Our university laboratory runs a network of fixed wireless sensors indoors. When one reports an event, we want to send a small brick-built robot car to photograph the place.

1. We need three cars a year. Students will rebuild them, so the structure must use our toy bricks: 8 mm stud pitch, 4.8 mm studs, 9.6 mm brick height, cross axles 4.7 mm across.
2. It carries our gateway computer, a 90 x 63 mm board that takes 5 V and has four M3 holes 40 mm apart along it and 56 mm across. Its WLAN card is 85.6 x 54 x 5 mm, with an aerial beyond that.
3. It talks to the fixed sensors by IEEE 802.15.4, through the gateway's 51-pin connector.
4. The camera's lens stays at least 170 mm above the floor. It is aimed by hand 20 degrees up and down and half a turn each way, and focuses from 0.15 m to far away.
5. It follows black tape, 25 mm wide and 0.2 mm thick, on a smooth, level, white floor. It drives at 0.08 m/s or more and turns on the spot at crossings.
6. With all cables it stays within 320 x 150 x 270 mm and 1.2 kg.
7. The drive runs on 9 V, to suit our plug-on leads. Its supply shares no wire with the gateway's.
8. Drive programs load from the gateway or, with the drive unit on the bench, from a PC's USB port.
9. Camera and WLAN run for an hour between charges.
10. It survives being pushed along the floor by hand.
11. The drive's off switch can be reached with everything fitted, and the drive's cells are changed without tools.
12. A university prototype workshop makes it. It can't make moulds or press tools, its plastic parts scatter by 0.3 mm, and one technician assembles each car.

The designer's answer:

**What the floor and the load ask**

The car works on a flat floor, so ground clearance can be traded for other things. The hardest drive load is turning on the spot. The units fix most of the mass, so I size the drive for the full 1.2 kg.

**Stacking or spreading out**

The drive unit is 95.8 x 63.8 x 35.2 mm and the gateway 90 x 63 mm. Side by side on one level they make a low car, but a camera on the drive unit's roof would have its lens only about 144 mm up when tilted 20 degrees down. The gateway's middle would also lie about 93 mm behind the car's middle.

So I stack them. Chassis beams carry plates and bricks, the drive unit stands on these at 57.3 mm, and posts carry a deck at 130.9 mm. The camera stands above the deck, and the gateway's middle is 58 mm back. A shelf in front carries a command unit and a tray behind carries the gateway's battery.

**Four wheels, two motors**

Two driven wheels and a caster would turn with less scrub. But halfway back to the caster the support is only half as wide, under a tall car with its battery at the rear. I use four wheels, with one motor for each side.

The wheelbase is 64 mm and the track 90 mm. With friction of 0.8, scrub resists a turn with 0.8 x 11.8 N x 32 mm = 0.30 N m. Each side must push with 0.30 / 0.09 = 3.3 N, which is 0.072 N m at a 21.5 mm wheel radius.

**Gears on an 8 mm grid**

Idler and wheel axles run in the beams' 4.9 mm holes, so they stand a multiple of 8 mm apart. At module 1, a 24-tooth idler and a 40-tooth wheel gear need 32 mm. The motor's case holds its 8-tooth pinion 16 mm above the idler, as these two need. That gives 5 : 1, and one idler drives both wheels of its side.

Wheel gears of 24 teeth would clear the floor by 8.6 mm, but they pull the wheelbase in to 48 mm. I keep the longer wheelbase, which leaves only 0.65 mm under the large gears, or 0.45 mm over the tape.

**Geared motors that fit the bricks**

Each side has a flat 9 V motor, 24.4 mm across, that runs at 3,450 rpm and stalls at 8 mN m. Two stages, 11 : 33 and 11 : 36, give 9.8 : 1 inside a case 31.8 mm square in plan. With the outer gears the ratio is 49 : 1.

- Free speed: 3,450 / 49 = 70 rpm, or 0.16 m/s.
- Stall torque at 70% efficiency: 8 x 49 x 0.7 = 0.27 N m a side, against the 0.072 N m needed.
- At 0.09 N m the wheels still turn at about 47 rpm, or 0.11 m/s.

The inner gears have module 0.4, with teeth 0.5 to 0.65 mm thick. A scatter of 0.3 mm would spoil them, so the rotor's pinion is bought. The cluster and output gears are drawn as resin prints; unless samples prove much finer, they must be cut or bought too. One jig drills the output bearing and the cluster pin's seat, because these set a gear centre distance. The can's seat lies in the case's other half, and the rotor's mesh has only 0.1 mm of room, so the jig must set that seat too.

If a wheel jams, 0.27 N m twists its acetal axle with about 270 x 1.8 / 14.8 = 33 MPa. The drive's software must cut a stall short.

**Commands without a wire**

An isolated serial cable would be smaller, but it needs a socket in the drive unit and a special lead for the bench. I use an infrared tower with a USB socket. It faces the drive unit's nose window across about 17 mm. Unplugged and set on a bench, it loads programs from a PC. A block of bricks stands behind it, so pulling the plug doesn't drag it off the shelf.

**Seeing the tape**

One detector can follow an edge, but it can't tell a crossing from drift. Two detectors look at spots 38 mm apart, which leaves 6.5 mm on each side of the tape. At a crossing both go dark. They hang 3.1 mm above the floor, 40 mm ahead of the front axle. A baffle separates each red diode from its phototransistor.

**The deck and the boards**

The gateway's holes are 5 and 7 stud pitches apart. Two studless beams therefore take it, over 2 mm spacers, with M3 brass inserts melted into their holes. The radio mote plugs in on top, on two brass posts. A daughterboard below brings out power, USB and serial. The WLAN card rests on a smooth tile over the front post, which takes the force of aiming the camera.

**A camera aimed by hand**

A bracket with two hinges needs two adjustments. An 8 mm steel ball stud needs one. The head's halves squeeze an O-ring onto the ball: 1.2 mm of room for a 1.5 mm section, or 20%. The neck allows about 25 degrees each way.

The 4.5 mm lens has a 0.5 mm thread and turns 160 degrees between stops, so it moves 0.22 mm. Focusing from far away to 0.15 m takes 4.5² / 145.5 = 0.14 mm, or 0.14 / 0.5 x 360 = about 100 of the 160 degrees.

A focus ring with keys fits the lens only in steps of half a turn, so the 60 degrees left over suit only about one lens in three. I glue the ring on instead. The technician turns the lens until a far scene is sharp, then pushes the ring on with slow glue, its lug 50 degrees to the camera's left of the top. That is 30 degrees short of the far stop and leaves 30 at the near one.

**Making three of them**

Bricks, axles, bushes and tyres are bought. Cases, outer gears and hubs are printed in PA12 powder, and windows in resin. Contacts are laser-cut strip, bent on a brake. Boards are glass-epoxy, with their parts soldered on.

Printed studs and cross bores grip by 0.03 mm, far less than the printer's scatter. The technician tries each against its stock mate and eases or reprints it. In the motor cases and the contact keepers, slots take up the scatter between one close fit and the next.

**Power and cables**

Six AA cells feed the drive at 9 V. Each motor has a 1 A bridge and stalls at 0.35 A. Pushed by hand, the motors generate 9 V / 0.16 m/s = 56 V for each m/s, so a TVS diode clamps the rail.

A separate 5 V pack of 2,500 mAh feeds the gateway. If that is the capacity of a 3.7 V cell at 90% conversion, it lasts 2.5 x 3.7 x 0.9 / (5 x 1.4) = 1.2 hours at 1.4 A. The mote has two AA cells of its own.

Twin leads run down the drive unit's sides. USB cables loop under the deck, and spare camera cable is coiled round the pack.

**Building and servicing**

The order is chassis, motors, wheels, detectors, drive unit, USB hub, tower, pack and posts. The deck is built aside and pressed on. Card and camera come last, and slide out together.

To change the drive's cells, the hub is first lifted off, because it covers the detector leads' plugs. Then the motor and detector leads and the cables to tower and pack are unplugged. The drive unit is pulled off its lid, together with the deck and the coil of camera cable, and the lid stays on the chassis. I estimate 19 N for the two barbs.

**Check against the brief**

1. Brick structure: met, subject to fitting the printed studs.
2. Gateway and card: met, with inserts at 40 x 56 mm, a 5 V pack and a slot for the 54 x 5 mm card.
3. Sensor radio: provided; range to be tested.
4. Lens height: met, 197 mm at 25 degrees down. Tilt: met, 25 degrees each way for 20. Focus: reached by calculation, as the glued ring has 160 - 100 = 60 degrees to spare, 30 at each end. Whether its 0.8 mm of end play in the snout takes the focusing and the scatter of lens, holder and shells is to be checked. Half a turn each way depends on the cable, and the joint's grip is unproven: both to be tested.
5. Speed: 0.11 m/s under load by calculation, with the full 9 V. At that load it falls to 0.08 m/s at about 7.5 V, so a voltage for changing the cells must be set; with worn cells, to be tested. Turning and tape reading: to be tested.
6. Size: met, about 281 x 125 x 242 mm with cables. Mass: about 1.0 kg estimated; to be weighed.
7. 9 V and separate supplies: met, with 6 x 1.5 V, and only infrared between the two.
8. Program loading: provided by infrared; to be tested.
9. Running time: 1.2 hours estimated; to be tested.
10. Pushing by hand: not shown. The diode limits the voltage, but each m/s spins the rotors at about 22,000 rpm, six times their free speed. The diode's rating and what rotors and gears bear must be worked out, then tested.
11. Off key: reach met, from the left; its action depends on the processor. Cells: no tools needed, but it is slow and awkward with the deck on top; the barbs' force is to be tested.
12. Workshop limits: no moulds or press tools needed. The close printed fits are eased by hand; the inner gears' scatter is unsolved.

These weak spots stay open:

- The large gears run open, 0.65 mm above the floor, less the gears' scatter and whatever the tyres flatten under load. Both must be measured; if the gears touch, larger tyres are needed.
- The wheelbase is short for the height, and the balance must be checked on scales.
- The hub covers the display and two keys, and must be lifted off to use them.
- The off key acts through the processor; there is no separate emergency stop. If the processor hangs, the motors can run on, so a switch in their supply must be added.
- Only two studs join the deck to its front post. At 2 N a stud they hold 4 N, about their share when the car hangs from its deck. It must be lifted by the chassis. Someone will still grab the deck, and a falling car can hurt a foot, so before release the deck must be tied to the chassis to carry the full 11.8 N with a margin, by ties that open by hand for changing the drive's cells. This need is missed so far: the model doesn't have the ties. Their way past the wheels, the hub, the gateway and the cables has still to be worked out, and which bricks can take their pull.

design.py (build123d, millimetres) builds the pieces and their assembly, and ends with product, the parts list, where each made piece names the folder of its shop programs. Its other words: bodies: what moves as one, the first standing still; joins: how the copies of a body hold; joints: a tree, each at 0 in the pose drawn; stops: copies that meet at the end of a range; couples: gears, screws, belts and cables; rolls: how it runs on the floor; cables: drawn only; order: each copy with the way it comes from, and how far; show: about six seconds of the product at work; along: threaded on before the wire is fixed; yearly: how many are made in a year; spec: the ratings, loads, sizes and flows of such a product; drives: what moves each axis. Part 1 of 4:

FILE: design.py
"""Mobile sensor: a brick-built, skid-steered car that carries a gateway, a mote, a WLAN card and a webcam.

x points forward, to the infrared tower, y to the car's left and z up; x = 0 at the idler gears.
The brickwork, axles and tyres are stock elements of the brick system. Cases, gears and hubs are printed, contacts cut by laser.
"""

import math
from functools import cache

from build123d import *


# ---------------------------------------------------------------- the brick system
PITCH = 8
PLATE = 3.2
BRICK = 3 * PLATE
GAP = 0.1  # each side of a brick stands back from the grid
HALF_STUD = PITCH / 2 - GAP
STUD_D = 4.8
STUD_H = 1.7
STUD_BORE = 2.8  # 3.2 leaves too thin a wall on a printed stud
STUD_LAND = 2  # width of a stud that only grips across the row
STUD_ROOM = 2  # straight depth of whatever grips a stud
SQUEEZE = 0.03  # grip of studs and cross axles
PLAY = 0.2  # where a piece only locates another
RELIEF = 0.4  # each way along a slot, which gives room for the distance of two close fits
BOND = 0.5  # round a glued peg, across
LEAD_IN = 0.3
DRAFT = 0.6
ROOF = 1.2
WALL = 1.2  # of all small cases
PIN_HOLE_D = 4.9
PIN_HOLE_Z = 5.8
SIDE_STUD_Z = BRICK - PITCH / 2  # of a hole that takes a stud
PIN_BORE_D, PIN_BORE_DEEP = 6.2, 0.8
AXLE_D, AXLE_ARM = 4.7, 1.8
STUDLESS_W, STUDLESS_H = 7.4, PITCH - 2 * GAP  # a studless beam; its height is along its holes
SCREW_PILOT, SCREW_CLEAR, SCREW_SEAT = 1.75, 2.5, 4.6  # for 2.2 tapping screws
M3_CLEAR = 3.2
STRIP = 0.3  # contact strip

# ---------------------------------------------------------------- running gear
TYRE_D, TYRE_W, TYRE_BLOCKS, TREAD = 43, 11, 20, 1.6
HUB_D, HUB_BORE, HUB_W, HUB_BOSS, HUB_SPOKE = 17.6, 13.4, 9.6, 8, 2
HUB_RIDGE_D, HUB_RIDGE_W, TYRE_STRETCH = 18.6, 1.5, 0.5
MODULE, PINION_TEETH, IDLER_TEETH, WHEEL_TEETH = 1, 8, 24, 40
GEAR_FACE, GEAR_WEB, GEAR_BOSS = 3.8, 1.6, 7.4
BUSH_D, BUSH_WAIST = 7.4, 6.5
IDLER_TURN = 22.5
AXLE_Z = TYRE_D / 2
WHEEL_X = MODULE * (IDLER_TEETH + WHEEL_TEETH) / 2
PINION_Z = AXLE_Z + MODULE * (PINION_TEETH + IDLER_TEETH) / 2
BUSH_Y, GEAR_Y, WHEEL_Y = 12, 36, 45

# ---------------------------------------------------------------- levels and stations of the brickwork
BEAM_Z = AXLE_Z - PIN_HOLE_Z
MOTOR_Z = BEAM_Z + BRICK
SHELF_Z = MOTOR_Z + PLATE + BRICK
TOP_Z = SHELF_Z + PLATE + BRICK
CONTROLLER_Z = TOP_Z + 2 * PLATE
CONTROLLER_H = 11 * PLATE
POST_Z = CONTROLLER_Z + CONTROLLER_H
DECK_Z = POST_Z + 4 * BRICK
STACK_X, SHELF_X, TRAY_X, BLOCK_X, DETECTOR_X = 7 * PITCH, 11 * PITCH, -9 * PITCH, 14 * PITCH, 9 * PITCH
POSTS_X, DECK_Y, TAIL_X = (4.5 * PITCH, -5.5 * PITCH), 4.5 * PITCH, -12 * PITCH
HOLDER_Z = SHELF_Z - PLATE - BRICK  # of the holed bricks that carry the light detectors

# ---------------------------------------------------------------- geared motor, from the middle of its back's lower edge
MOTOR_HALF, MOTOR_H, MOTOR_SHOULDER, MOTOR_BELLY = 2 * PITCH - GAP, 3 * BRICK, 2 * PLATE, 12
MOTOR_SEAM, MOTOR_FRONT = 14.8, 4 * PITCH - GAP
MOTOR_PORT_Z, MOTOR_PORT_Y = MOTOR_H - 2 * PLATE, 3 * PITCH
RAIL_Z, RAIL_H, RAIL_DEEP = 16.4, 1.8, 3.4
OUTPUT_Z = PINION_Z - MOTOR_Z
CAN_D, CAN_L, CAN_BOSS, CAN_SHAFT = 24.4, 8.5, 6, 2
FINE_MODULE, ROTOR_TEETH, CLUSTER_TEETH, OUTPUT_TEETH = 0.4, 11, 33, 36
CLUSTER_WAY, ROTOR_WAY = 38, 201  # from the output to the cluster, and on to the rotor
FINE_FACE, FINE_SHIFT, CLUSTER_PIN = 3, 0.2, 1.5  # the small wheels' profile is shifted out, the large ones' in
CAN_FLAT, CAN_HOLE_D, CAN_HOLE_R, CAN_HOLE_WAY = 1.7, 1.6, 8.5, 129  # across the shaft's flat; the two holes in the can's face
CAN_RIB_D, CAN_CRUSH = 1.2, 0.1  # three ribs centre the can, which crushes each by so much
OUTPUT_BORE = AXLE_D + PLAY
CLUSTER_SEAT = (CLUSTER_PIN - 0.05, 7)  # diameter and depth of the pin's seat
CLUSTER_TIP_D, CLUSTER_ROOM = FINE_MODULE * (CLUSTER_TEETH + 2 - 2 * FINE_SHIFT), 0.5  # the cluster gear's large wheel, and the room round it
CAN_Y = GAP + WALL + CAN_L
STAGE_1_Y, STAGE_2_Y, MOTOR_BOSS_Y = 11.2, 15, 19.2
MOTOR_PEG, PEG_D, PEG_L = (12.9, 9.4), 2, 2.4
MOTOR_SCREWS, MOTOR_SCREW_Y, MOTOR_TONGUE = [(-12.7, 25.6), (12.7, 25.6)], 9.7, (6, 1.6)  # from the back; the tongue's half width and length
CONTACT_REACH, CONTACT_Y = (PITCH + STUD_D) / 2, -PITCH / 2  # the brick system's 9 V port: its poles are the outer flanks of the two right-hand studs
CONTACT_W, CONTACT_HEAD, CONTACT_TAIL = 2.4, 4, 1
CONTACT_SLOT, CONTACT_RIB_D = 0.5, 1  # the slot for a contact's leg, and the rib in it
CONTACT_STRIP, CONTACT_BARB, BARB_Z = CONTACT_W - 0.1, CONTACT_W + 0.08, (STUD_H + 0.4, STUD_H + 1)  # widths, and the barbs' place under the head
MOTOR_CONTACT, MOTOR_PORT_TURN = (STUD_H + 3, 1.6), 270  # its leg, and the solder tail of that; so turned, the legs miss the gears


def polar(radius, angle, start=(0, 0)):
    return start[0] + radius * math.cos(math.radians(angle)), start[1] + radius * math.sin(math.radians(angle))


CLUSTER_AT = polar(FINE_MODULE * (ROTOR_TEETH + OUTPUT_TEETH) / 2, CLUSTER_WAY, (0, OUTPUT_Z))
ROTOR_AT = polar(FINE_MODULE * (ROTOR_TEETH + CLUSTER_TEETH) / 2, ROTOR_WAY, CLUSTER_AT)
CAN_PIN_AT = polar(CAN_HOLE_R, CAN_HOLE_WAY, ROTOR_AT)

# ---------------------------------------------------------------- catalogue units: display glass, key switch and standoffs
LCD_DIGITS = 4  # digits
LCD_W = 36  # width of the glass
LCD_H = 20  # height of the glass, without the pins
LCD_T = 2.8  # thickness, with both polarisers
LCD_PLATE = 1.3  # thickness of the rear plate with its polariser
LCD_LEDGE = 2.5  # bare edge of the rear plate that the pins grip
LCD_EDGES = [-1]  # edges with pins: -1 the lower, 1 the upper
LCD_ROW = 12  # pins along one edge
LCD_PITCH = 2  # pin pitch
LCD_LONG = 7  # pins, from the back of the glass to their tips
LCD_OUT = 1.27  # pins' middle, from the glass's edge
LCD_TALL = 10  # height of a digit
LCD_STEP = 7.5  # digit to digit
TACT_W = 6  # body, both ways
TACT_H = 9.5  # height of the button's top over the board
TACT_HB = 3.5  # height of the body over the board
TACT_BUTTON = 3.5  # button diameter
TACT_RIM = 9.5  # height of the button's round part; below H if a square head for a cap stands on it
TACT_SQ = 0.0  # side of the square head, 0 if none
TACT_PX = 8  # terminals apart along x, middle of hole or pad
TACT_PY = 4.5  # terminals apart along y
TACT_LEG = 0.7  # terminal width
TACT_PIN = 0  # terminal length below the board's top, 0 for surface mount
TACT_SPAN = 9  # width over the terminals
HEX_M = 3  # thread, major diameter
HEX_L = 13  # length
HEX_AF = 5.5  # width across flats
HEX_DEPTH = 6  # thread depth from each end; half of L where it runs right through
POST_M = 3  # both threads, major diameter
POST_PITCH = 0.5  # thread pitch
POST_L = 6  # length of the hexagon, the height that it gives
POST_STUD = 6  # stud length
POST_AF = 5.5  # width across flats
POST_DEPTH = 4.5  # female thread depth
CAN_TABS = (-2, 2)
LEAD_D, LEAD_H = 1.4, 2 * PLATE  # one core of a twin lead, and its 2 x 2 contact brick
LEAF_T, LEAF_W, LEAF_PRESS, LEAD_POLE_Z = 0.2, 2.4, 0.1, 4.4  # the lead's spring leaves hang from its poles; a stud bends one back with 1.5 N
LEAD_TINE = (0.5, 0.8, 0.2, 1.4)  # pierces one core of the lead

# ---------------------------------------------------------------- programmable brick, from the middle of its underside
CONTROLLER_X, CONTROLLER_Y, CONTROLLER_SEAM = 6 * PITCH - GAP, 4 * PITCH - GAP, 18
CASE_WALL, EAVES_Z, FLAT_Y, KEYBOARD_X = 1.4, 31, 25, (-7.5, 15.5)
SIDE_HOLES_X, SIDE_HOLE_Z = (-2 * PITCH, 3 * PITCH), 26.7
MOTOR_PORTS_X, SENSOR_PORTS_X, PORTS_Y = -2 * PITCH, 3 * PITCH, (-2 * PITCH, 0, 2 * PITCH)
DISPLAY_X, DISPLAY_W, DISPLAY_L = 4, 12, 32
KEYS = {"Red key": (-1.5, 25), "Black key": (9.5, 25), "Green key": (-1.5, -25), "Grey key": (9.5, -25)}  # On-Off, View, Run, Program
KEY_W, KEY_L, KEY_FLANGE, KEY_TRAVEL = 4.4, 8, 0.7, 0.25
NOSE_Y, NOSE_Z, NOSE_LIP, NOSE_TAB = 21, 24, 2.6, 7  # the infrared window
SOUND_HOLES, SOUND_HOLE_D = [(-27.5, 26), (-24, 26)], 2  # in the front wall, by the beeper
CELL_D, CELL_L, CELL_BAY, CELL_PITCH, CELL_Z = 14.3, 50.3, 14.6, 14.8, 10.4  # AA (IEC R6)
CELLS_X = [(k - 2.5) * CELL_PITCH for k in range(6)]
LINKS_X = [x + CELL_PITCH / 2 for x in CELLS_X[:-1]]
TRAY_TOP = CONTROLLER_SEAM + 1.1
LINK_W, LINK_KNEE, CONTACT_PEG_Y, TERMINAL_SHOULDER_Y, TERMINAL_TAIL_Y = 5, 19, 22, 19, 17
PEG_HOLE, KEEPER_W = PEG_D + PLAY, 5
CATCH_W, CATCH_Z, CATCH_H, LID_PLAY = 6, 8, 0.65, 0.15  # the lid's two barbs
CATCH_RAMP, CATCH_HOLD = [CATCH_H / math.tan(math.radians(angle)) for angle in (25, 50)]  # on with 7 N, off with 19 N; the chassis hangs on them with 4 N
LINK_PEGS = [(-way * CELL_PITCH / 2, way * CONTACT_PEG_Y) for way in (-1, 1)]
LEAF_LEAN, LEAF_FLARE, LEAF_TIP, LEAF_RADIUS, LEAF_SET = 6, 30, 2, 3 * STRIP, 5.5  # a cell's spring leaf; set: degrees that the cell bends it back
LEAF_STOP_W, LEAF_ROOM = 2, 0.5  # the rib that backs each leaf, and the room between it and the leaf's tip
BOARD, THIN_BOARD = 1.6, 1.2
CONTROLLER_BOARD_Z, CONTROLLER_BOARD_SIZE = 21.6, (90, 58)
CONTROLLER_SCREWS, CONTROLLER_SCREW_Z = [(x, y) for x in (-41, 41) for y in (-12, 12)], 20
PORT_CONTACT = (STUD_H + CONTROLLER_H - CONTROLLER_BOARD_Z + 1, 2.6)
LCD_Z, LCD_PINS = 27.8, [(DISPLAY_X - LCD_H / 2 - LCD_OUT, (k - (LCD_ROW - 1) / 2) * LCD_PITCH) for k in range(LCD_ROW)]
PORTS = [(x, y) for x in (MOTOR_PORTS_X, SENSOR_PORTS_X) for y in PORTS_Y]
PORT_TURNS = {y: 180 * (y < 0) for y in PORTS_Y}  # the right-hand ports are turned round, so that their tails miss the contact keeper
PORT_TAILS = [(x + way * (CONTACT_REACH - STRIP / 2), polar(CONTACT_Y, PORT_TURNS[y] + 90, (x, y))[1]) for x, y in PORTS for way in (1, -1)]
PORT_LEGS, PILOT_HOLE = [(0, -4.5), (0, 4.5)], 1.8  # each leg ends in a pilot, which places the port on the board within 0.05
PORT_PILOTS = [(x + dx, y + dy) for x, y in PORTS for dx, dy in PORT_LEGS]
TERMINAL_TAILS = [(CELLS_X[0], -TERMINAL_TAIL_Y), (CELLS_X[-1], TERMINAL_TAIL_Y)]
TAIL_HOLE, LCD_HOLE, BOARD_SCREW_HOLE = 1.4, 0.9, 2.7

# ---------------------------------------------------------------- infrared tower, from the middle of its seam's lower edge
TOWER_X, TOWER_Z, TOWER_H, TOWER_Y, TOWER_WALL = 81, SHELF_Z + PLATE + STUD_H, 96, 29, 1.8
TOWER_FACE = [(-16, 0), (-16.5, 20), (-16, 38), (-12.6, 68), (-6, TOWER_H)]
TOWER_HIP = [(21, 0), (22.5, 26), (21.5, 52)]
TOWER_BACK = [(17.5, 52.5), (13, 76), (7.5, TOWER_H)]
HIP_SEAM, HIP_STEP = [(16, -1), (17.6, 26), (17.4, 53)], 0.4  # the line where the hip leaves the sides; a step for a groove
CROWN_TABS, CROWN_TAB_D = [(0, -24), (0, 24)], 4.4  # half-round tabs of the front, which lie in notches of the back
TOWER_HUMP, TOWER_HUMP_Y = [(20.2, 50), (18.8, 62), (16.2, 75)], 19
PANE_Y, PANE_Z, PANE_OPENING = 24, 30, (20, 36, 70)  # half width, bottom, top
TOWER_BOARD_X, TOWER_BOARD_SIZE, TOWER_BOARD_Z = 3.4, (48, 84), 45
TOWER_SCREWS, TOWER_SCREW_X = [(y, z) for z in (12, 82) for y in (-16, 16)], 7
SOCKET_LEGS, SOCKET_SLOT = [(-6.57, -1.3, 90), (6.57, -1.3, 90), (0, 2.88, 0)], (2.3, 1.3)  # the upright USB socket's shell legs, from its middle
TOWER_PORT_Z, TOWER_TUBES_X, TOWER_TUBES_Y = 10, (9 * PITCH - TOWER_X, 12 * PITCH - TOWER_X), 3 * PITCH

# ---------------------------------------------------------------- light detector: a 2 x 4 brick whose +x end looks at the floor
DETECTOR_Y, EYES_Y, EYE_Z, DETECTOR_BOARD_SIZE = 3 * PITCH + GAP, (-2.8, 2.8), 7.7, (26, 11)
DETECTOR_HALF = (2 * PITCH - 2 * GAP, PITCH - GAP)
TAB_W, TAB_Z, TAB_BARB, TAB_ROOM = 4, (PLATE + 1.5, PLATE + 2.9), 0.35, 0.3  # the tabs that close the shell, and the room under their barbs
DETECTOR_LEAD_X, STOP_X, STOP_Y, STOP_H = -12.6, (-14.3, -10.9), 3.2, 0.8  # where its lead leaves
DETECTOR_BOARD_AT, DETECTOR_POSTS, EYE_X = (-1.4, 0, PLATE + 1.3), [(-7, 0), (5, 0)], 10.2
EYE_TOE, EYE_HOLE_D, EYE_LEADS = 10, 3.6, 2.54
BAFFLE_X, BAFFLE_T = 7.5, 1

# ---------------------------------------------------------------- USB hub, from the middle of its underside
HUB_TAPE = (34, 15, STUD_H)
HUB_AT, HUB_CASE, HUB_FLOOR = (12, -10, POST_Z + 2 * PLATE + HUB_TAPE[2]), (36, 62, 11.4), 3
USB_W, USB_H, USB_SKIN, USB_DEEP = 12, 4.5, 0.6, 13.5  # USB type A
USB_MID, PLUG_GAP, HUB_MOUTH_X = USB_H / 2 + USB_SKIN, 1.2, 0.2 - HUB_CASE[0] / 2
HUB_SEAM = HUB_FLOOR + THIN_BOARD + USB_MID
HUB_PORTS_Y, HUB_SCREWS, HUB_SCREW_Z = [(k - 1.5) * 14.6 for k in range(4)], [(12.6, -23), (12.6, 23)], 2
HUB_JACK_X, HUB_VENTS_X, HUB_LEAD_X = 5.5, (-11.5, -3.5), 4
UPRIGHT_DEEP, HUB_LEAD_D, HUB_BOARD_SIZE = 16, 4.4, (HUB_CASE[0] - 3, HUB_CASE[1] - 3)
HUB_TONGUE = (14, 1.6)  # half width and length
PLUG_SIZE, TOWER_PLUG_SIZE, DC_PLUG_L = (14, 15, 5), (16, 20, 19), 16  # grip's width and length, length of the strain relief
JACK_W, JACK_D = 8, 4  # DC barrel 4.0 x 1.7

# ---------------------------------------------------------------- gateway, card and mote, in the car's frame
BEARER_X, BEARER_Y, BEARER_HOLES = -9.5 * PITCH, DECK_Y - PITCH, 9  # two studless beams lie flat inside the deck beams, under the gateway
BEARER_INSERT, SPACER = (4.8, 3, 5), (6, 2)  # the insert's diameter under its knurl, thread and length; the spacer's diameter and length
GATEWAY_AT, GATEWAY_SIZE = (-58, 0, DECK_Z + STUDLESS_H + SPACER[1]), (90, 63)
GATEWAY_TOP, GATEWAY_SCREWS = GATEWAY_AT[2] + BOARD, [(BEARER_X + k * PITCH, way * BEARER_Y) for k in (-2, 3) for way in (-1, 1)]
# What crowds the gateway's top: x, y, length
GATEWAY_CHIPS = [(-83.5, 0, 17, 17, 1.8), (-98, 0, 6, 12, 1.2), (-98, 13, 4, 5, 1.6), (-98, -13, 4, 5, 1.6), (-84, -26, 5, 5, 3), (-84, 26, 5, 5, 3)]  # processor, flash, regulators and their coils
GATEWAY_LEADED = [(-61, -8, 7, 13, 1.2), (-61, 8, 7, 13, 1.2), (-76, -25, 4, 5, 1.6), (-76, 24, 4, 5, 1.6)]  # memory and buffers, with leads on two sides
GATEWAY_CRYSTALS = [(-62, -27, 8, 3.8, 3), (-62, 27, 8, 3.8, 3)]
GATEWAY_TANTALUMS = [(-62, -21.5, 6, 3.2, 2.6), (-62, 21.5, 6, 3.2, 2.6), (-69.5, -25, 3.2, 6, 2.6), (-69.5, 25, 3.2, 6, 2.6), (-91, -19, 3.2, 6, 2.6), (-91, 19, 3.2, 6, 2.6)]
CHIP_PART, CHIP_ROWS = (2, 1.2, 1), [(-87, -30.2, 7), (-87, 30.2, 3), (-65, -17.5, 4), (-65, 17.5, 4)]  # case 0805; each row's start and count
CHIP_STEP, PIN_PITCH, PIN_W = 3, 1.27, 0.5
DAUGHTER_AT, DAUGHTER_SIZE, DAUGHTER_NECK = (-80, 0, GATEWAY_AT[2] - HEX_L - BOARD), (46, 63), (15.5, 46)
STACKER_X, SERIAL_X, HOST_X, INLET_X, MOUTH_Y = -62, -72, -65.5, -80, DAUGHTER_SIZE[1] / 2 + 0.8
SERIAL_LOCKS = [(SERIAL_X + way * 12.5, MOUTH_Y - 5.74) for way in (-1, 1)]  # the D-sub's board locks
CARD_X, CARD_Z, CARD_SIZE = -38, DECK_Z + BRICK + PLATE, (85.6, 54, 5)  # PC card, type II
CARD_FIELD, FOOT_TAPE = (32, 82.6, 23, 0.2), (48, 44, 3)  # the label's field: from, to, half width and depth; the webcam's tape lies in it
CARD_AERIAL, AERIAL_H, SLOT_X, SLOT_H, SLOT_RAIL = 22, 6.8, (-47, -10), 8.4, 3
SLOT_WINDOWS, SLOT_FEET, SLOT_CLIP = [(-36, -31), (-29, -24), (-17, -13)], [(-47, -39), (-24, -18), (-14, -10)], (-22.5, -19.5)
SLOT_PINS, SLOT_TAILS = 34, 5  # in each of the header's two rows; how far their tails reach back
FLASH_X = (-54, -15)  # CompactFlash slot
MOTE_X, MOTE_SIZE, MOTE_STACK, HOLDER_H = -83, (32, 58), POST_L, 15
MOTE_Z = GATEWAY_TOP + MOTE_STACK
MOTE_CELLS_X, WHIP_X, WHIP_H, HEADER_AT = (-7.5, 7.5), 8, 31, (-101, -24)
STACKER, MOTE_PLUG, MOTE_PLUG_X = (5, 26), (5, 31), 11.5
MOTE_SCREWS, HOLDER_FLOOR = [(0, -2 * PITCH), (0, 2 * PITCH)], 1.2  # between the cells
STANDOFFS = [(MOTE_X + x, y) for x, y in MOTE_SCREWS]
PACK_SIZE, PACK_Z, TIE = (15.6, 47, 60), SHELF_Z + PLATE + STUD_H, (2.5, 1)

# ---------------------------------------------------------------- webcam: the head from its centre, looking along x
BALL_R, BALL_WALL, NECK_D = 28.5, 1.8, 14.5
SNOUT_R, SNOUT_X, SNOUT_BORE = 15, 26.4, 11
RING_R, RING_X, LENS_D, LENS_X = 14.5, 32, 14, 29
CAP_WAY, CAP_SIZE, CAP_T = 80, (16, 9.5), 1.1
CORD_WAY, MIC_WAY, HEAD_SCREW_X = 194, -42, -8
DIMPLE_R, DIMPLE_DEEP = 16, 0.9
SCOOP_R, SCOOP_DEEP = 8, 0.7  # round the microphone's opening
CAMERA_BOARD_X, CAMERA_BOARD_SIZE, CAMERA_RIBS_Z, HOLDER_SCREWS = 9, 33, (-9, 9), (-10, 10)
HOLDER_X, LENS_FLANGE_X = CAMERA_BOARD_X + BOARD, LENS_X - 4
RING_BACK, RING_FLANGE = SNOUT_X + 0.5, (12.4, 23, 24.2)  # the focus ring's flange behind the snout's wall: radius, from and to
FOCUS_SWING, FOCUS_STOP, LENS_KEY = 80, (10.9, 21.2, 22.6), (1.6, 0.8)  # the stops' inner radius, from and to; width and depth of the lens's two notches
MOUNT_D, MOUNT_PITCH, MOUNT_TOP, SENSOR_ROOM = 12, 0.5, 12, (12.4, 3.2)  # S-mount, M12 x 0.5
JOINT_D, JOINT_DROP, JOINT_SWING, STEM_D, INSERT = 8, 29.5, 26, 4, (4, 3, 4)  # the insert's diameter, thread and length
EAR_H, FOCUS_PAD = 8.4, (15, 12.2, 3.4)  # the foam ring is squeezed 26 to 33% over the lens's travel
O_RING, O_RING_GROOVE = (7.5, 1.5), (10.4, 2)  # O-ring 7.5 x 1.5, squeezed 20% on the ball
HEAD_TILT, HEAD_PAN = 13, -8

# ---------------------------------------------------------------- webcam foot, from the level of its sole; rows of x, half width, bottom, top
FOOT_Z, FOOT_WALL, JOINT_AT = CARD_Z + CARD_SIZE[2] - CARD_FIELD[3] + FOOT_TAPE[2], 1.6, (3.7, 0, 30.8)
FOOT_ROWS = [(-33, 13, 0, 2.5), (-30, 15.5, 0, 7), (-26, 17.5, 0, 11), (-20, 19.5, 0, 12.6), (-11, 21.5, 0, 12.8), (0, 23, 0, 12.8), (11, 24.5, 0, 12.8), (21, 25.5, 0, 13), (29, 26, 0, 15.5), (37, 26, 0, 19), (44, 25.5, 0, 16.5), (51, 24, 0, 11.5), (58, 21.5, 0, 6), (63, 18, 0, 2)]
ARM_ROWS = [(-27, 7.5, 6.5, 9.2), (-22, 8, 9.8, 14.4), (-16, 8.5, 14.4, 18.6), (-9, 9, 18.8, 22.4), (-2, 10, 21, 24.6), (5, 10.2, 21.8, 25.4), (11, 9.5, 21.8, 25.2), (16, 7, 21.4, 23.8), (19, 3.5, 21, 22.6)]
FOOT_SEAM_Z, FOOT_SEAM_RISE = 8.6, [(22, 8.6), (31, 11), (38, 16.5), (41, 22)]
SOLE, SOLE_POSTS = 1.4, [(x, way * y) for x, y in ((-19, 10), (12, 15), (52, 12)) for way in (-1, 1)]
FOOT_WINDOW = [(-20, 12), (29, 18.5)]
FOOT_PEGS, PIVOT_SEAT, PIVOT_BOSS = [(-10, -16.6), (17, 20.2)], (19.1, 23.3), 8.2
COLLAR = [(8.4, 23), (7.6, 27.4)]  # radius and height: the cup that the head's neck turns in
WEB_W, WEB_TIP = 11, 10.6  # the dark web under the arm, whose tongue runs on under the neck
WEB_BACK = [(-19, 11.7), (-16, 14.1), (-9, 18.5), (-2, 20.8), (5, 21.6), (WEB_TIP, 21.6)]
WEB_THROAT = [(-0.5, PIVOT_SEAT[0]), (-3, 17.5), (-4.6, 14), (-4, FOOT_SEAM_Z - 0.5)]

# ---------------------------------------------------------------- cables
USB_D, THIN_USB_D, WIRE_D = 3.5, 3, 0.8
TAG_SIZE, TAG_AT, TAG_SLOPE, FERRITE_AT = 13, (101, 0, 22.5), 12, (-70, -42, 86)


# ================================================================ features, added to the part that is being built
CUT, KEEP = Mode.SUBTRACT, Mode.INTERSECT
SIDE = Plane.XZ  # sketch x, z; its offsets run along -y
END = Plane.YZ  # sketch y, z; its offsets run along +x


def pad(sketch, start, end, draft=0, on=Plane.XY, mode=Mode.ADD):
    """Extrudes a sketch from start to end along the plane's normal. It narrows on the way by the draft."""
    way = on.z_dir * math.copysign(1, end - start)
    for face in (on.offset(start) * sketch).faces():
        face = face if face.normal_at().dot(way) > 0 else -face
        extrude(face, abs(end - start), dir=way, taper=draft, mode=mode)


def rectangle(x0, x1, y0, y1, radius=0):
    with BuildSketch() as sketch:
        with Locations(((x0 + x1) / 2, (y0 + y1) / 2)):
            RectangleRounded(abs(x1 - x0), abs(y1 - y0), radius) if radius else Rectangle(abs(x1 - x0), abs(y1 - y0))
    return sketch.sketch


def outline(points, radius=0):
    with BuildSketch() as sketch:
        with BuildLine():
            Polyline(*points, close=True)
        make_face()
        if radius:
            fillet(sketch.vertices(), radius)
    return sketch.sketch


def block(x0, x1, y0, y1, start, end, draft=0, radius=0, on=Plane.XY, mode=Mode.ADD):
    pad(rectangle(x0, x1, y0, y1, radius), start, end, draft, on, mode)


def turned(profile, points=((0, 0),), on=Plane.XY, mode=Mode.ADD):
    """Revolves a profile of (radius, height) about the plane's normal, once at each point."""
    with BuildPart() as round_piece:
        revolve(Plane.XZ * outline(profile), Axis.Z)
    with Locations(*[on.location * Pos(*point) for point in points]):
        add(round_piece.part, mode=mode)


def pegs(points, d, start, end, draft=0, tip=0, on=Plane.XY, mode=Mode.ADD):
    """Round pegs or holes from start to end, with a draft and a chamfer at the tip."""
    r, back = d / 2 - abs(end - start) * math.tan(math.radians(draft)), math.copysign(tip, end - start)
    turned([(0, start), (d / 2, start), *([(r, end - back), (r - tip, end)] if tip else [(r, end)]), (0, end)], points, on, mode)


def seats(points, d, start, end, lead=LEAD_IN, draft=0, on=Plane.XY):
    """Holes with a lead-in chamfer at their mouth."""
    r, deep = d / 2 - abs(end - start) * math.tan(math.radians(draft)), math.copysign(lead, end - start)
    turned([(0, start), (d / 2 + lead, start), (d / 2, start + deep), (r, end), (0, end)], points, on, CUT)


def grid(along, across, x=0, y=0):
    return [(x + (i - (along - 1) / 2) * PITCH, y + (j - (across - 1) / 2) * PITCH) for i in range(along) for j in range(across)]


def studs(points, z, hollow=0):
    """Brick-system studs, 4.8 on an 8 grid; hollow is the depth of their bore."""
    pegs(points, STUD_D, z, z + STUD_H, tip=LEAD_IN)
    if hollow:
        pegs(points, STUD_BORE, z + STUD_H, z + STUD_H - hollow, mode=CUT)


def stud_seats(points, z=0):
    seats(points, STUD_D - SQUEEZE, z, z + STUD_ROOM)


def slot_holes(points, d, start, end):
    """Draws holes out along x."""
    with BuildSketch() as slots:
        with Locations(*points):
            SlotCenterToCenter(2 * RELIEF, d)
    pad(slots.sketch, start, end, mode=CUT)


def cross(less=0):
    """The section of the brick system's cross axle."""
    with BuildSketch() as sketch:
        Rectangle(AXLE_D + 1, AXLE_ARM - less)
        Rectangle(AXLE_ARM - less, AXLE_D + 1)
        Circle((AXLE_D - less) / 2, mode=KEEP)
    return sketch.sketch


def cross_bore(start, end):
    pad(cross(SQUEEZE), start, end, mode=CUT)
    for mouth, way in ((start, 1), (end, -1)):
        turned([(0, mouth), (AXLE_D / 2 - LEAD_IN, mouth), (0, mouth + way * 1.2)], mode=CUT)  # lead-in


def teeth(module, count, addendum=0.85, dedendum=1.15, backlash=0.2, shift=0):
    """A 20 degree involute wheel with a tooth on +x; heights, backlash and profile shift in modules."""
    pitch_r, pressure = module * count / 2, math.radians(20)
    base, tip, root = pitch_r * math.cos(pressure), pitch_r + (addendum + shift) * module, pitch_r - (dedendum - shift) * module

    def half(r):
        lean = math.acos(min(base / r, 1))
        return math.degrees(((math.pi - backlash) / 2 + 2 * shift * math.tan(pressure)) / count + math.tan(pressure) - pressure - math.tan(lean) + lean)

    low, step = max(base, root), 360 / count
    flank = [low, (low + tip) / 2, tip]
    with BuildSketch() as sketch:
        with BuildLine():
            for k in range(count):
                for side in (-1, 1):
                    ThreePointArc(*[polar(r, k * step + side * half(r)) for r in flank])
                    if root < low:
                        Line(polar(root, k * step + side * half(low)), polar(low, k * step + side * half(low)))
                Line(polar(tip, k * step - half(tip)), polar(tip, k * step + half(tip)))
                Line(polar(root, k * step + half(low)), polar(root, (k + 1) * step - half(low)))
        make_face()
    return sketch.sketch


# ================================================================ plates, bricks and beams
def element(across, along, height, top=True):
    """A brick-system element, its length along x: walls, roof, studs, and tubes or pins that grip the studs below."""
    x, y = along * PITCH / 2 - GAP, across * PITCH / 2 - GAP
    wall = (PITCH - STUD_D + SQUEEZE) / 2 - GAP
    ceiling, between = height - ROOF, grid(along - 1, max(across - 1, 1))
    tube = (PITCH * math.sqrt(2) if across > 1 else PITCH) - STUD_D + SQUEEZE
    with BuildPart() as piece:
        block(-x, x, -y, y, 0, height, DRAFT)
        block(wall - x, x - wall, wall - y, y - wall, 0, STUD_ROOM, mode=CUT)
        pegs(between, tube, STUD_ROOM, 0, tip=LEAD_IN / 2)
        if height > PLATE:
            block(wall - x, x - wall, wall - y, y - wall, STUD_ROOM, ceiling, DRAFT, mode=CUT)
            pegs(between, tube, STUD_ROOM, ceiling, -DRAFT)
        if across > 1:
            pegs(between, STUD_D - 0.2, 0, ceiling, DRAFT, mode=CUT)
        if top:
            studs(grid(along, across), height)
    return piece.part


def beam(along, holes=None, hole_d=PIN_HOLE_D, hole_z=PIN_HOLE_Z, counterbore=True):
    """A one-stud beam with hollow studs and cross holes, which are the axles' bearings."""
    x, y = along * PITCH / 2 - GAP, PITCH / 2 - GAP
    wall = (PITCH - STUD_D + SQUEEZE) / 2 - GAP
    between = grid(along - 1, 1)
    bores = [(at, hole_z) for at, _ in holes or between]
    with BuildPart() as piece:
        block(-x, x, -y, y, 0, BRICK, DRAFT)
        block(wall - x, x - wall, wall - y, y - wall, 0, STUD_ROOM, mode=CUT)
        pegs(between, PITCH - STUD_D + SQUEEZE, STUD_ROOM, 0, tip=LEAD_IN / 2)
        if not holes:
            pegs(grid(along, 1), 2.6, STUD_ROOM, 4, 15, mode=CUT)  # cored between the holes
            for way in (-1, 1):
                block(way * (x - wall), way * (x - HALF_STUD), wall - y, y - wall, STUD_ROOM, BRICK - 2.4, DRAFT, mode=CUT)
        studs(grid(along, 1), BRICK, hollow=STUD_H + (0 if holes else 1))
        r, mouth, step = hole_d / 2, (PIN_BORE_D if counterbore else hole_d + 2 * LEAD_IN) / 2, y - (PIN_BORE_DEEP if counterbore else LEAD_IN)
        half = [(mouth, y), *([(mouth, step)] if counterbore else []), (r, step)]
        turned([(0, y), *half, *[(a, -b) for a, b in half[::-1]], (0, -y)], bores, SIDE, CUT)
    return piece.part


@cache
def make_plate_1x6():
    return element(1, 6, PLATE)


@cache
def make_plate_1x8():
    return element(1, 8, PLATE)


@cache
def make_plate_2x4():
    return element(2, 4, PLATE)


@cache
def make_plate_2x6():
    return element(2, 6, PLATE)


@cache
def make_plate_2x8():
    with BuildPart() as plate:
        add(element(2, 8, PLATE))
        pegs(grid(7, 1), STUD_D - 0.3, STUD_ROOM, PLATE, mode=CUT)  # the tubes run through
    return plate.part


@cache
def make_plate_2x10():
    return element(2, 10, PLATE)


@cache
def make_tile_1x8():
    return element(1, 8, PLATE, top=False)


@cache
def make_studless_beam():
    """It lies flat, and its holes grip the studs below. Their counterbores are left out"""
    with BuildPart() as bearer:
        with BuildSketch():
            SlotCenterToCenter((BEARER_HOLES - 1) * PITCH, STUDLESS_W)
        extrude(amount=STUDLESS_H)
        for mouth in (0, STUDLESS_H):
            seats(grid(BEARER_HOLES, 1), STUD_D - SQUEEZE, mouth, STUDLESS_H / 2)
    return bearer.part


@cache
def make_brick_1x2():
    return element(1, 2, BRICK)


@cache
def make_brick_2x2():
    return element(2, 2, BRICK)


@cache
def make_brick_2x4():
    return element(2, 4, BRICK)


@cache
def make_holed_brick():
    return beam(2, holes=grid(2, 1), hole_d=STUD_D - SQUEEZE, hole_z=SIDE_STUD_Z, counterbore=False)


@cache
def make_beam_1x4():
    return beam(4)


@cache
def make_beam_1x8():
    return beam(8)


@cache
def make_beam_1x10():
    return beam(10)


@cache
def make_beam_1x16():
    return beam(16)


# ================================================================ axles, gears and wheels, each about z
def axle(long):
    end = long * PITCH / 2 - GAP
    with BuildPart() as piece:
        pad(cross(), -end, end)
        for way in (-1, 1):
            turned([(AXLE_D / 2 - 0.5, way * end), (AXLE_D, way * end), (AXLE_D, way * (end - 0.5 - AXLE_D / 2))], mode=CUT)  # lead-in
    return piece.part


@cache
def make_axle_3():
    return axle(3)


@cache
def make_axle_4():
    return axle(4)


@cache
def make_axle_5():
    return axle(5)


@cache
def make_bush():
    rim, waist, flange = BUSH_D / 2, BUSH_WAIST / 2, HALF_STUD - 1.4
    with BuildPart() as bush:
        half = [(0, HALF_STUD), (rim, HALF_STUD), (rim, flange), (waist, flange - 0.4)]
        turned(half + [(r, -z) for r, z in half[::-1]])
        cross_bore(-HALF_STUD, HALF_STUD)
    return bush.part


@cache
def make_gear_8():
    with BuildPart() as gear:
        pad(teeth(MODULE, PINION_TEETH, dedendum=1.05), -HALF_STUD, HALF_STUD)
        cross_bore(-HALF_STUD, HALF_STUD)
    return gear.part


def spoked_gear(count, holes):
    """Toothed rim, thin web, a boss with the cross bore, and collared pin holes."""
    with BuildPart() as gear:
        pad(teeth(MODULE, count), -GEAR_FACE / 2, GEAR_FACE / 2)
        for way in (-1, 1):
            pegs([(0, 0)], MODULE * (count - 5), way * GEAR_FACE / 2, way * GEAR_WEB / 2, 3, mode=CUT)
            pegs(holes, PIN_HOLE_D + 2, 0, way * GEAR_FACE / 2, 1)
            pegs([(0, 0)], GEAR_BOSS, 0, way * HALF_STUD, 1)
        pegs(holes, PIN_HOLE_D - 0.3, -HALF_STUD, HALF_STUD, mode=CUT)
        cross_bore(-HALF_STUD, HALF_STUD)
    return gear.part


@cache
def make_gear_24():
    return spoked_gear(IDLER_TEETH, [polar(6.6, 45 + 90 * k) for k in range(4)])


@cache
def make_gear_40():
    return spoked_gear(WHEEL_TEETH, [polar(6.6, 45 + 90 * k) for k in range(4)] + [polar(14.6, 22.5 + 45 * k) for k in range(8)])


@cache
def make_wheel_hub():
    rim, bore, edge = HUB_D / 2, HUB_BORE / 2, HUB_W / 2
    with BuildPart() as hub:
        half = [(bore, 0), (bore + 0.1, edge), (rim - LEAD_IN, edge), (rim, edge - 1.8), (rim, HUB_RIDGE_W / 2 + 0.3), (HUB_RIDGE_D / 2, HUB_RIDGE_W / 2 - 0.3)]
        turned(half + [(r, -z) for r, z in half[:0:-1]])
        for end in (-edge, edge - 1.8):
            pegs([(0, 0)], HUB_BOSS, 0, end, 1)
            block(-HUB_SPOKE / 2, HUB_SPOKE / 2, -bore - 0.5, bore + 0.5, 0, end, 1)
            block(-HUB_BOSS / 2 - 0.5, HUB_BOSS / 2 + 0.5, -0.6, 0.6, 0, end, -1, mode=CUT)  # the slit lets the boss spring
        cross_bore(-edge, edge - 1.8)
    return hub.part


@cache
def make_tyre():
    bore, ridge, crown, side = (HUB_D - TYRE_STRETCH) / 2, (HUB_RIDGE_D - TYRE_STRETCH) / 2, TYRE_D / 2, TYRE_W / 2
    with BuildPart() as tyre:
        with BuildSketch(Plane.XZ):
            with BuildLine():
                Polyline((ridge, 0), (ridge, HUB_RIDGE_W / 2 - 0.3), (bore, HUB_RIDGE_W / 2 + 0.3), (bore, HUB_W / 2 - 0.4), (bore + 0.4, HUB_W / 2))
                ThreePointArc((bore + 0.4, HUB_W / 2), (14.5, side), (crown - 1.6, HUB_W / 2))
                RadiusArc((crown - 1.6, HUB_W / 2), (crown, HUB_W / 2 - 1.8), 2)
                Polyline((crown, HUB_W / 2 - 1.8), (crown, 0), (ridge, 0))
            make_face()
            mirror(about=Plane.XZ)
        revolve(axis=Axis.Z)
        for way in (-1, 1):  # two staggered rows of blocks, which run on down the sidewall
            with BuildPart(mode=Mode.PRIVATE) as groove:
                pad(outline([(crown - TREAD, 0), (crown + 1, 0), (crown + 1, way * (side + 1)), (crown - 4.5, way * (side + 1)), (crown - 4, way * (side - 1)), (crown - TREAD, way * (side - 2.2))]), -1.3, 1.3, on=SIDE)
            with PolarLocations(0, TYRE_BLOCKS, start_angle=way * 90 / TYRE_BLOCKS):
                add(groove.part, mode=CUT)
    return tyre.part


# ================================================================ geared motor; its shaft points along +y
def motor_outline(less=0, slots=False):
    """The case from the front: foot, belly, shoulders and, in the front half, the slots for rail plates."""
    slant = less * 0.4
    half = [(PITCH - GAP - less, less), (PITCH - GAP - less, STUD_ROOM + slant), (MOTOR_BELLY - slant, MOTOR_SHOULDER + less), (MOTOR_HALF - less, MOTOR_SHOULDER + less)]
    if slots:
        half += [(MOTOR_HALF - less, RAIL_Z - less), (MOTOR_HALF - RAIL_DEEP - less, RAIL_Z - less), (MOTOR_HALF - RAIL_DEEP - less, RAIL_Z + RAIL_H + less), (MOTOR_HALF - less, RAIL_Z + RAIL_H + less)]
    half.append((MOTOR_HALF - less, MOTOR_H - less))
    return half + [(-x, z) for x, z in half[::-1]]


def motor_front_room(less):
    """The front half's hollow: above the foot's seats and under the port."""
    room = [(x, max(z, STUD_ROOM + less)) for x, z in motor_outline(less, slots=True) if z > less]
    top = len(room) // 2
    port = [(PITCH + less, MOTOR_H - less), (PITCH + less, MOTOR_PORT_Z - less)]
    return room[:top] + port + [(-x, z) for x, z in port[::-1]] + room[top:]


@cache
def make_motor_back():
    with BuildPart() as back:
        pad(outline(motor_outline()), -MOTOR_SEAM, -GAP, on=SIDE)
        pad(outline(motor_outline(WALL)), -MOTOR_SEAM, -GAP - WALL, on=SIDE, mode=CUT)
        pad(outline(motor_outline(WALL / 2)), -GAP - WALL / 2, -GAP - WALL - 2, on=SIDE)
        pegs(MOTOR_SCREWS, SCREW_SEAT + 1.7, -GAP - WALL, -MOTOR_SCREW_Y - WALL, on=SIDE)
        pegs(MOTOR_SCREWS[:1], 4.2, -GAP - WALL, -MOTOR_SEAM, on=SIDE)  # the other boss stops short of the cluster gear
        pegs([CLUSTER_AT], CLUSTER_TIP_D + 2 * CLUSTER_ROOM, PLAY + CLUSTER_ROOM - STAGE_1_Y, -MOTOR_SEAM, on=SIDE, mode=CUT)
        seats([ROTOR_AT], CAN_D + 2 * PLAY, -GAP - WALL - 2, -GAP - WALL, lead=0.1, on=SIDE)  # the can's seat
        pegs([polar((CAN_D + CAN_RIB_D) / 2 - CAN_CRUSH, way, ROTOR_AT) for way in (30, 150, 270)], CAN_RIB_D, -GAP - WALL, -GAP - WALL - 2, tip=LEAD_IN, on=SIDE)
        pegs(MOTOR_SCREWS, SCREW_SEAT, 0, -MOTOR_SCREW_Y, on=SIDE, mode=CUT)
        pegs(MOTOR_SCREWS, SCREW_CLEAR, -MOTOR_SCREW_Y, -MOTOR_SEAM, on=SIDE, mode=CUT)
        pegs([MOTOR_PEG], 4.3, -GAP - WALL, -MOTOR_SEAM, on=SIDE)
        seats([MOTOR_PEG], PEG_D + PLAY, -MOTOR_SEAM, -MOTOR_SEAM + PEG_L + 1, lead=0.2, on=SIDE)
        studs(grid(4, 2, y=PITCH), MOTOR_H, hollow=STUD_H)
    return back.part


@cache
def make_motor_front():
    inside, (tongue, reach), under_roof = -MOTOR_FRONT + WALL, MOTOR_TONGUE, MOTOR_H - WALL - PLAY
    with BuildPart() as front:
        pad(outline(motor_outline(slots=True)), -MOTOR_SEAM, -MOTOR_FRONT, on=SIDE)
        pad(outline(motor_front_room(WALL)), -MOTOR_SEAM, inside, on=SIDE, mode=CUT)
        block(ROTOR_AT[0] - 1.2, ROTOR_AT[0] + 1.2, 2.2, 4.5, inside, -CAN_Y, DRAFT, on=SIDE)  # two fingers keep the can in its seat
        pegs([CAN_PIN_AT], 2.8, inside, -CAN_Y, DRAFT, on=SIDE)
        pegs([CAN_PIN_AT], CAN_HOLE_D - PLAY, -CAN_Y, 1.2 - CAN_Y, tip=0.2, on=SIDE)  # and a pin keeps it from turning
        block(-PITCH, PITCH, 2 * PITCH, MOTOR_FRONT + 1, MOTOR_PORT_Z, MOTOR_H + 1, -DRAFT, mode=CUT)  # the lead's port
        pegs([(0, OUTPUT_Z)], GEAR_BOSS + 0.4, inside, -MOTOR_BOSS_Y, DRAFT, on=SIDE)
        seats([(0, OUTPUT_Z)], OUTPUT_BORE, -MOTOR_BOSS_Y, -MOTOR_FRONT, on=SIDE)  # output bearing
        block(-0.4, 0.4, OUTPUT_Z + 3.6, MOTOR_PORT_Z, -MOTOR_FRONT, 0.25 - MOTOR_FRONT, on=SIDE, mode=CUT)  # the line from the port to the shaft
        pegs([CLUSTER_AT], 3.9, inside, -MOTOR_BOSS_Y, DRAFT, on=SIDE)
        seats([CLUSTER_AT], CLUSTER_SEAT[0], -MOTOR_BOSS_Y, -MOTOR_BOSS_Y - CLUSTER_SEAT[1], lead=0.2, on=SIDE)
        pegs(MOTOR_SCREWS, 5, inside, -MOTOR_SEAM, on=SIDE)
        seats(MOTOR_SCREWS, SCREW_PILOT, -MOTOR_SEAM, -MOTOR_SEAM - 6, on=SIDE)
        pegs([MOTOR_PEG], 4, inside, -MOTOR_SEAM, on=SIDE)
        pegs([MOTOR_PEG], PEG_D, -MOTOR_SEAM, -MOTOR_SEAM + PEG_L, tip=LEAD_IN, on=SIDE)  # a peg and a tongue locate the back
        block(-tongue, tongue, under_roof - 1.6, under_roof, -MOTOR_SEAM, reach - MOTOR_SEAM, 10, on=SIDE)
        studs([(x, y) for x, y in grid(4, 2, y=MOTOR_PORT_Y) if abs(x) > PITCH], MOTOR_H, hollow=STUD_H)
        port_face(0, MOTOR_PORT_Y, MOTOR_PORT_Z, MOTOR_PORT_TURN)
        stud_seats(grid(2, 2, y=MOTOR_PORT_Y))
        slot_holes(grid(1, 2, PITCH / 2, MOTOR_PORT_Y), STUD_D - SQUEEZE, 0, STUD_ROOM)
    return front.part


def port_contacts(x, y, z, turn=0):
    """Where a port's two contacts stand: at the top of a stud's outer flank, with x pointing outward."""
    return [Pos(x, y, z + STUD_H) * Rot(0, 0, turn) * Pos(0, CONTACT_Y) * Rot(0, 0, way) * Pos(CONTACT_REACH, 0) for way in (0, 180)]


def port_face(x, y, z, turn=0):
    """A 2 x 2 lead port. Two of its studs have a bed on top and a flat, which backs a contact's leg on its way into a slot."""
    studs(grid(2, 2, x, y), z)
    across = (-CONTACT_W / 2, CONTACT_W / 2)
    for place in port_contacts(x, y, z, turn):
        for inward, deep in ((CONTACT_HEAD, STRIP), (2 * STRIP, 2 * STRIP), (STRIP, STUD_H)):
            block(-inward, STRIP, *across, 0, -deep, on=Plane(place), mode=CUT)
        block(-STRIP, CONTACT_SLOT - STRIP, *across, -STUD_H, -STUD_H - WALL - GAP, on=Plane(place), mode=CUT)
        pegs([(CONTACT_RIB_D / 2, 0)], CONTACT_RIB_D, -STUD_H - WALL, -STUD_H, tip=LEAD_IN, on=Plane(place))  # holds the leg against the flat

def contact(leg, tail):
    """A bent strip: its head lies flush at z = 0 and its barbed leg hangs at x = 0, ending in a solder tail."""
    with BuildPart() as strip:
        with BuildSketch(Plane.XZ) as section:
            with BuildLine():
                Polyline((-CONTACT_HEAD + 0.1, 0), (0, 0), (0, -leg), (-STRIP, -leg), (-STRIP, -STRIP), (-CONTACT_HEAD + 0.1, -STRIP), close=True)
            make_face()
            fillet(section.vertices().sort_by_distance((0, 0, 0))[0], 2 * STRIP)
            fillet(section.vertices().sort_by_distance((-STRIP, -STRIP, 0))[0], STRIP)
        extrude(amount=CONTACT_STRIP / 2, both=True)
        for way in (-1, 1):
            barb = [(CONTACT_STRIP / 2, -BARB_Z[0]), (CONTACT_BARB / 2, -BARB_Z[0]), (CONTACT_STRIP / 2, -BARB_Z[1])]
            pad(outline([(way * y, z) for y, z in barb]), -STRIP, 0, on=END)
            block(-1, 1, way * CONTACT_TAIL / 2, way * CONTACT_W, -leg, tail - leg, mode=CUT)
    return strip.part


@cache
def make_motor_contact():
    return contact(*MOTOR_CONTACT)


@cache
def make_can():
    with BuildPart() as can:
        turned([(0, -CAN_L), (CAN_D / 2 - LEAD_IN, -CAN_L), (CAN_D / 2, LEAD_IN - CAN_L), (CAN_D / 2, -0.6), (CAN_D / 2 - 0.6, 0), (CAN_BOSS / 2, 0), (CAN_BOSS / 2, 1), (0, 1)])
        pegs([(0, 0)], CAN_SHAFT + 0.04, 1, 1 - CAN_L, mode=CUT)
        pegs([polar(way * CAN_HOLE_R, -CAN_HOLE_WAY) for way in (-1, 1)], CAN_HOLE_D, 0, -2, mode=CUT)
        for y in CAN_TABS:
            block(-10.4, -8.4, y - 0.2, y + 0.2, 0, 2)
    return can.part


@cache
def make_rotor():
    with BuildPart() as rotor:
        pegs([(0, 0)], CAN_SHAFT, 1.1 - CAN_L, STAGE_1_Y + FINE_FACE - CAN_Y, tip=0.2)
        block(CAN_FLAT - CAN_SHAFT / 2, CAN_SHAFT, -CAN_SHAFT, CAN_SHAFT, STAGE_1_Y - CAN_Y, CAN_L, mode=CUT)
    return rotor.part


def fine_teeth(count):
    return teeth(FINE_MODULE, count, 1, 1.25, shift=FINE_SHIFT if count == ROTOR_TEETH else -FINE_SHIFT)


@cache
def make_rotor_pinion():
    with BuildPart() as pinion:
        pad(fine_teeth(ROTOR_TEETH), -0.2, FINE_FACE + 0.2)
        seats([(0, 0)], CAN_SHAFT - SQUEEZE, -0.2, FINE_FACE + 0.2, lead=0.15)
        block(CAN_FLAT - CAN_SHAFT / 2, 1.2, -0.9, 0.9, 0, FINE_FACE + 0.2)  # bears on the shaft's flat
    return pinion.part


@cache
def make_cluster_gear():
    top = MOTOR_BOSS_Y - STAGE_1_Y - 0.2
    with BuildPart() as cluster:
        pad(fine_teeth(CLUSTER_TEETH), 0, FINE_FACE)
        pegs([(0, 0)], 9.6, 0, 1.4, 3, mode=CUT)
        pegs([(0, 0)], 4, 1.4, CAN_Y + 0.2 - STAGE_1_Y, 1)
        pad(fine_teeth(ROTOR_TEETH), FINE_FACE, top)
        seats([(0, 0)], CLUSTER_PIN + PLAY, CAN_Y + 0.2 - STAGE_1_Y, top, lead=0.2)
    return cluster.part


@cache
def make_output_gear():
    top = MOTOR_BOSS_Y - STAGE_2_Y - 0.1
    with BuildPart() as gear:
        pad(fine_teeth(OUTPUT_TEETH), 0, FINE_FACE)
        pegs([(0, 0)], 10.6, FINE_FACE, 1.6, 3, mode=CUT)
        pegs([(0, 0)], GEAR_BOSS, 1.6, top, 1)
        cross_bore(0, top)
    return gear.part


def dowel(d, long):
    with BuildPart() as pin:
        turned([(0, 0), (0.4 * d, 0), (d / 2, 0.1 * d), (d / 2, long - 0.1 * d), (0.4 * d, long), (0, long)])
    return pin.part


@cache
def make_cluster_pin():
    return dowel(CLUSTER_PIN, 16)


@cache
def make_lead_contact():
    """One pole of a lead. Its leaves line two walls and wipe the studs' flanks, whichever way round it is put on; they are drawn as they stand free."""
    root, knee = CONTACT_REACH + LEAF_PRESS, CONTACT_REACH - LEAF_PRESS
    edge, face = root + LEAF_T, [(root, LEAD_POLE_Z), (knee, STUD_H / 2), (root, 0.2)]
    leaf = outline(face + shifted(face, LEAF_T)[::-1])
    with BuildPart() as pole:
        pad(outline([(edge, 0.6 - edge), (edge, edge), (0.6 - edge, edge)]), LEAD_POLE_Z, LEAD_POLE_Z + LEAF_T)
        for wall in (SIDE, END):
            for at, _ in grid(2, 1):
                pad(leaf, at - LEAF_W / 2, at + LEAF_W / 2, on=wall)
        block(*LEAD_TINE, LEAD_POLE_Z, LEAD_H / 2 - 0.6)
    return pole.part


@cache
def make_lead_end():
    """The contact brick of a 9 V lead; the cable leaves along +y. The metal in its own studs, for a second lead, is left out"""
    half = PITCH - GAP
    with BuildPart() as end:
        block(-half, half, -half, half, 0, LEAD_H)
        studs(grid(2, 2), LEAD_H)
        stud_seats(grid(2, 2))
        for way in (-1, 1):
            block(way * half, way * (half - 0.6), -1.8, 1.8, 2.4, 4.2, mode=CUT)  # the cap's catches
        block(-1.8, 1.8, -2, half, LEAD_H / 2 - 1, LEAD_H / 2 + 1, mode=CUT)
        for turn in (0, 90, 180, 270):  # room for the leaves to spring in
            for at, _ in grid(2, 1):
                block(CONTACT_REACH - 0.4, CONTACT_REACH + 0.7, at - LEAF_W / 2 - PLAY, at + LEAF_W / 2 + PLAY, 0, LEAD_POLE_Z, on=Plane.XY.rotated((0, 0, turn)), mode=CUT)
        with PolarLocations(0, 2):
            add(make_lead_contact(), mode=CUT)
    return end.part


def bare_board(size, thick, holes=(), radius=1.5, notches=()):
    with BuildPart() as board:
        with BuildSketch():
            RectangleRounded(*size, radius)
            for notch in notches:
                add(notch, mode=CUT)
            for points, d in holes:
                with Locations(*points):
                    Circle(d / 2, mode=CUT)
        extrude(amount=thick)
    return board.part


# ================================================================ programmable brick
def controller_hull(less):
    """The top shell's outside, or with `less` its hollow: sloping eaves, and a flat band for the keys."""
    x, y, top = CONTROLLER_X - less, CONTROLLER_Y - less, CONTROLLER_H - less
    with BuildPart() as hull:
        block(-x, x, -y, y, CONTROLLER_SEAM, top, DRAFT, radius=0.5)
        for way in (-1, 1):
            eaves = outline([(way * (FLAT_Y - less / 4), top), (way * y, EAVES_Z - less / 2), (way * y, top)])
            pad(eaves, KEYBOARD_X[0] + less, -CONTROLLER_X, on=END, mode=CUT)
            pad(eaves, KEYBOARD_X[1] - less, CONTROLLER_X, on=END, mode=CUT)
            if not less:
                pad(outline([(way * (y - 1.3), top), (way * y, top - 1.1), (way * y, top)]), *KEYBOARD_X, on=END, mode=CUT)
    return hull.part


def key_outline(x=0, y=0, more=0):
    return rectangle(x - KEY_W / 2 - more, x + KEY_W / 2 + more, y - KEY_L / 2 - more, y + KEY_L / 2 + more, 1.4 + more)


def display_outline(more=0):
    """The display's barrel-shaped opening."""
    x, y = DISPLAY_W / 2 + more, DISPLAY_L / 2 + more
    with BuildSketch() as sketch:
        with BuildLine():
            for way in (-1, 1):
                ThreePointArc((DISPLAY_X + way * (x - 1.5), -y), (DISPLAY_X + way * x, 0), (DISPLAY_X + way * (x - 1.5), y))
                Line((DISPLAY_X - x + 1.5, way * y), (DISPLAY_X + x - 1.5, way * y))
        make_face()
    return sketch.sketch


def nose_outline():
    """The infrared window from above: a strip along the nose and a tab in the middle."""
    lip, tab = CONTROLLER_X - NOSE_LIP, CONTROLLER_X - NOSE_TAB
    half = [(CONTROLLER_X + 1, NOSE_Y), (lip, NOSE_Y), (lip, 3), (tab, 3)]
    return outline(half + [(x, -y) for x, y in half[::-1]])
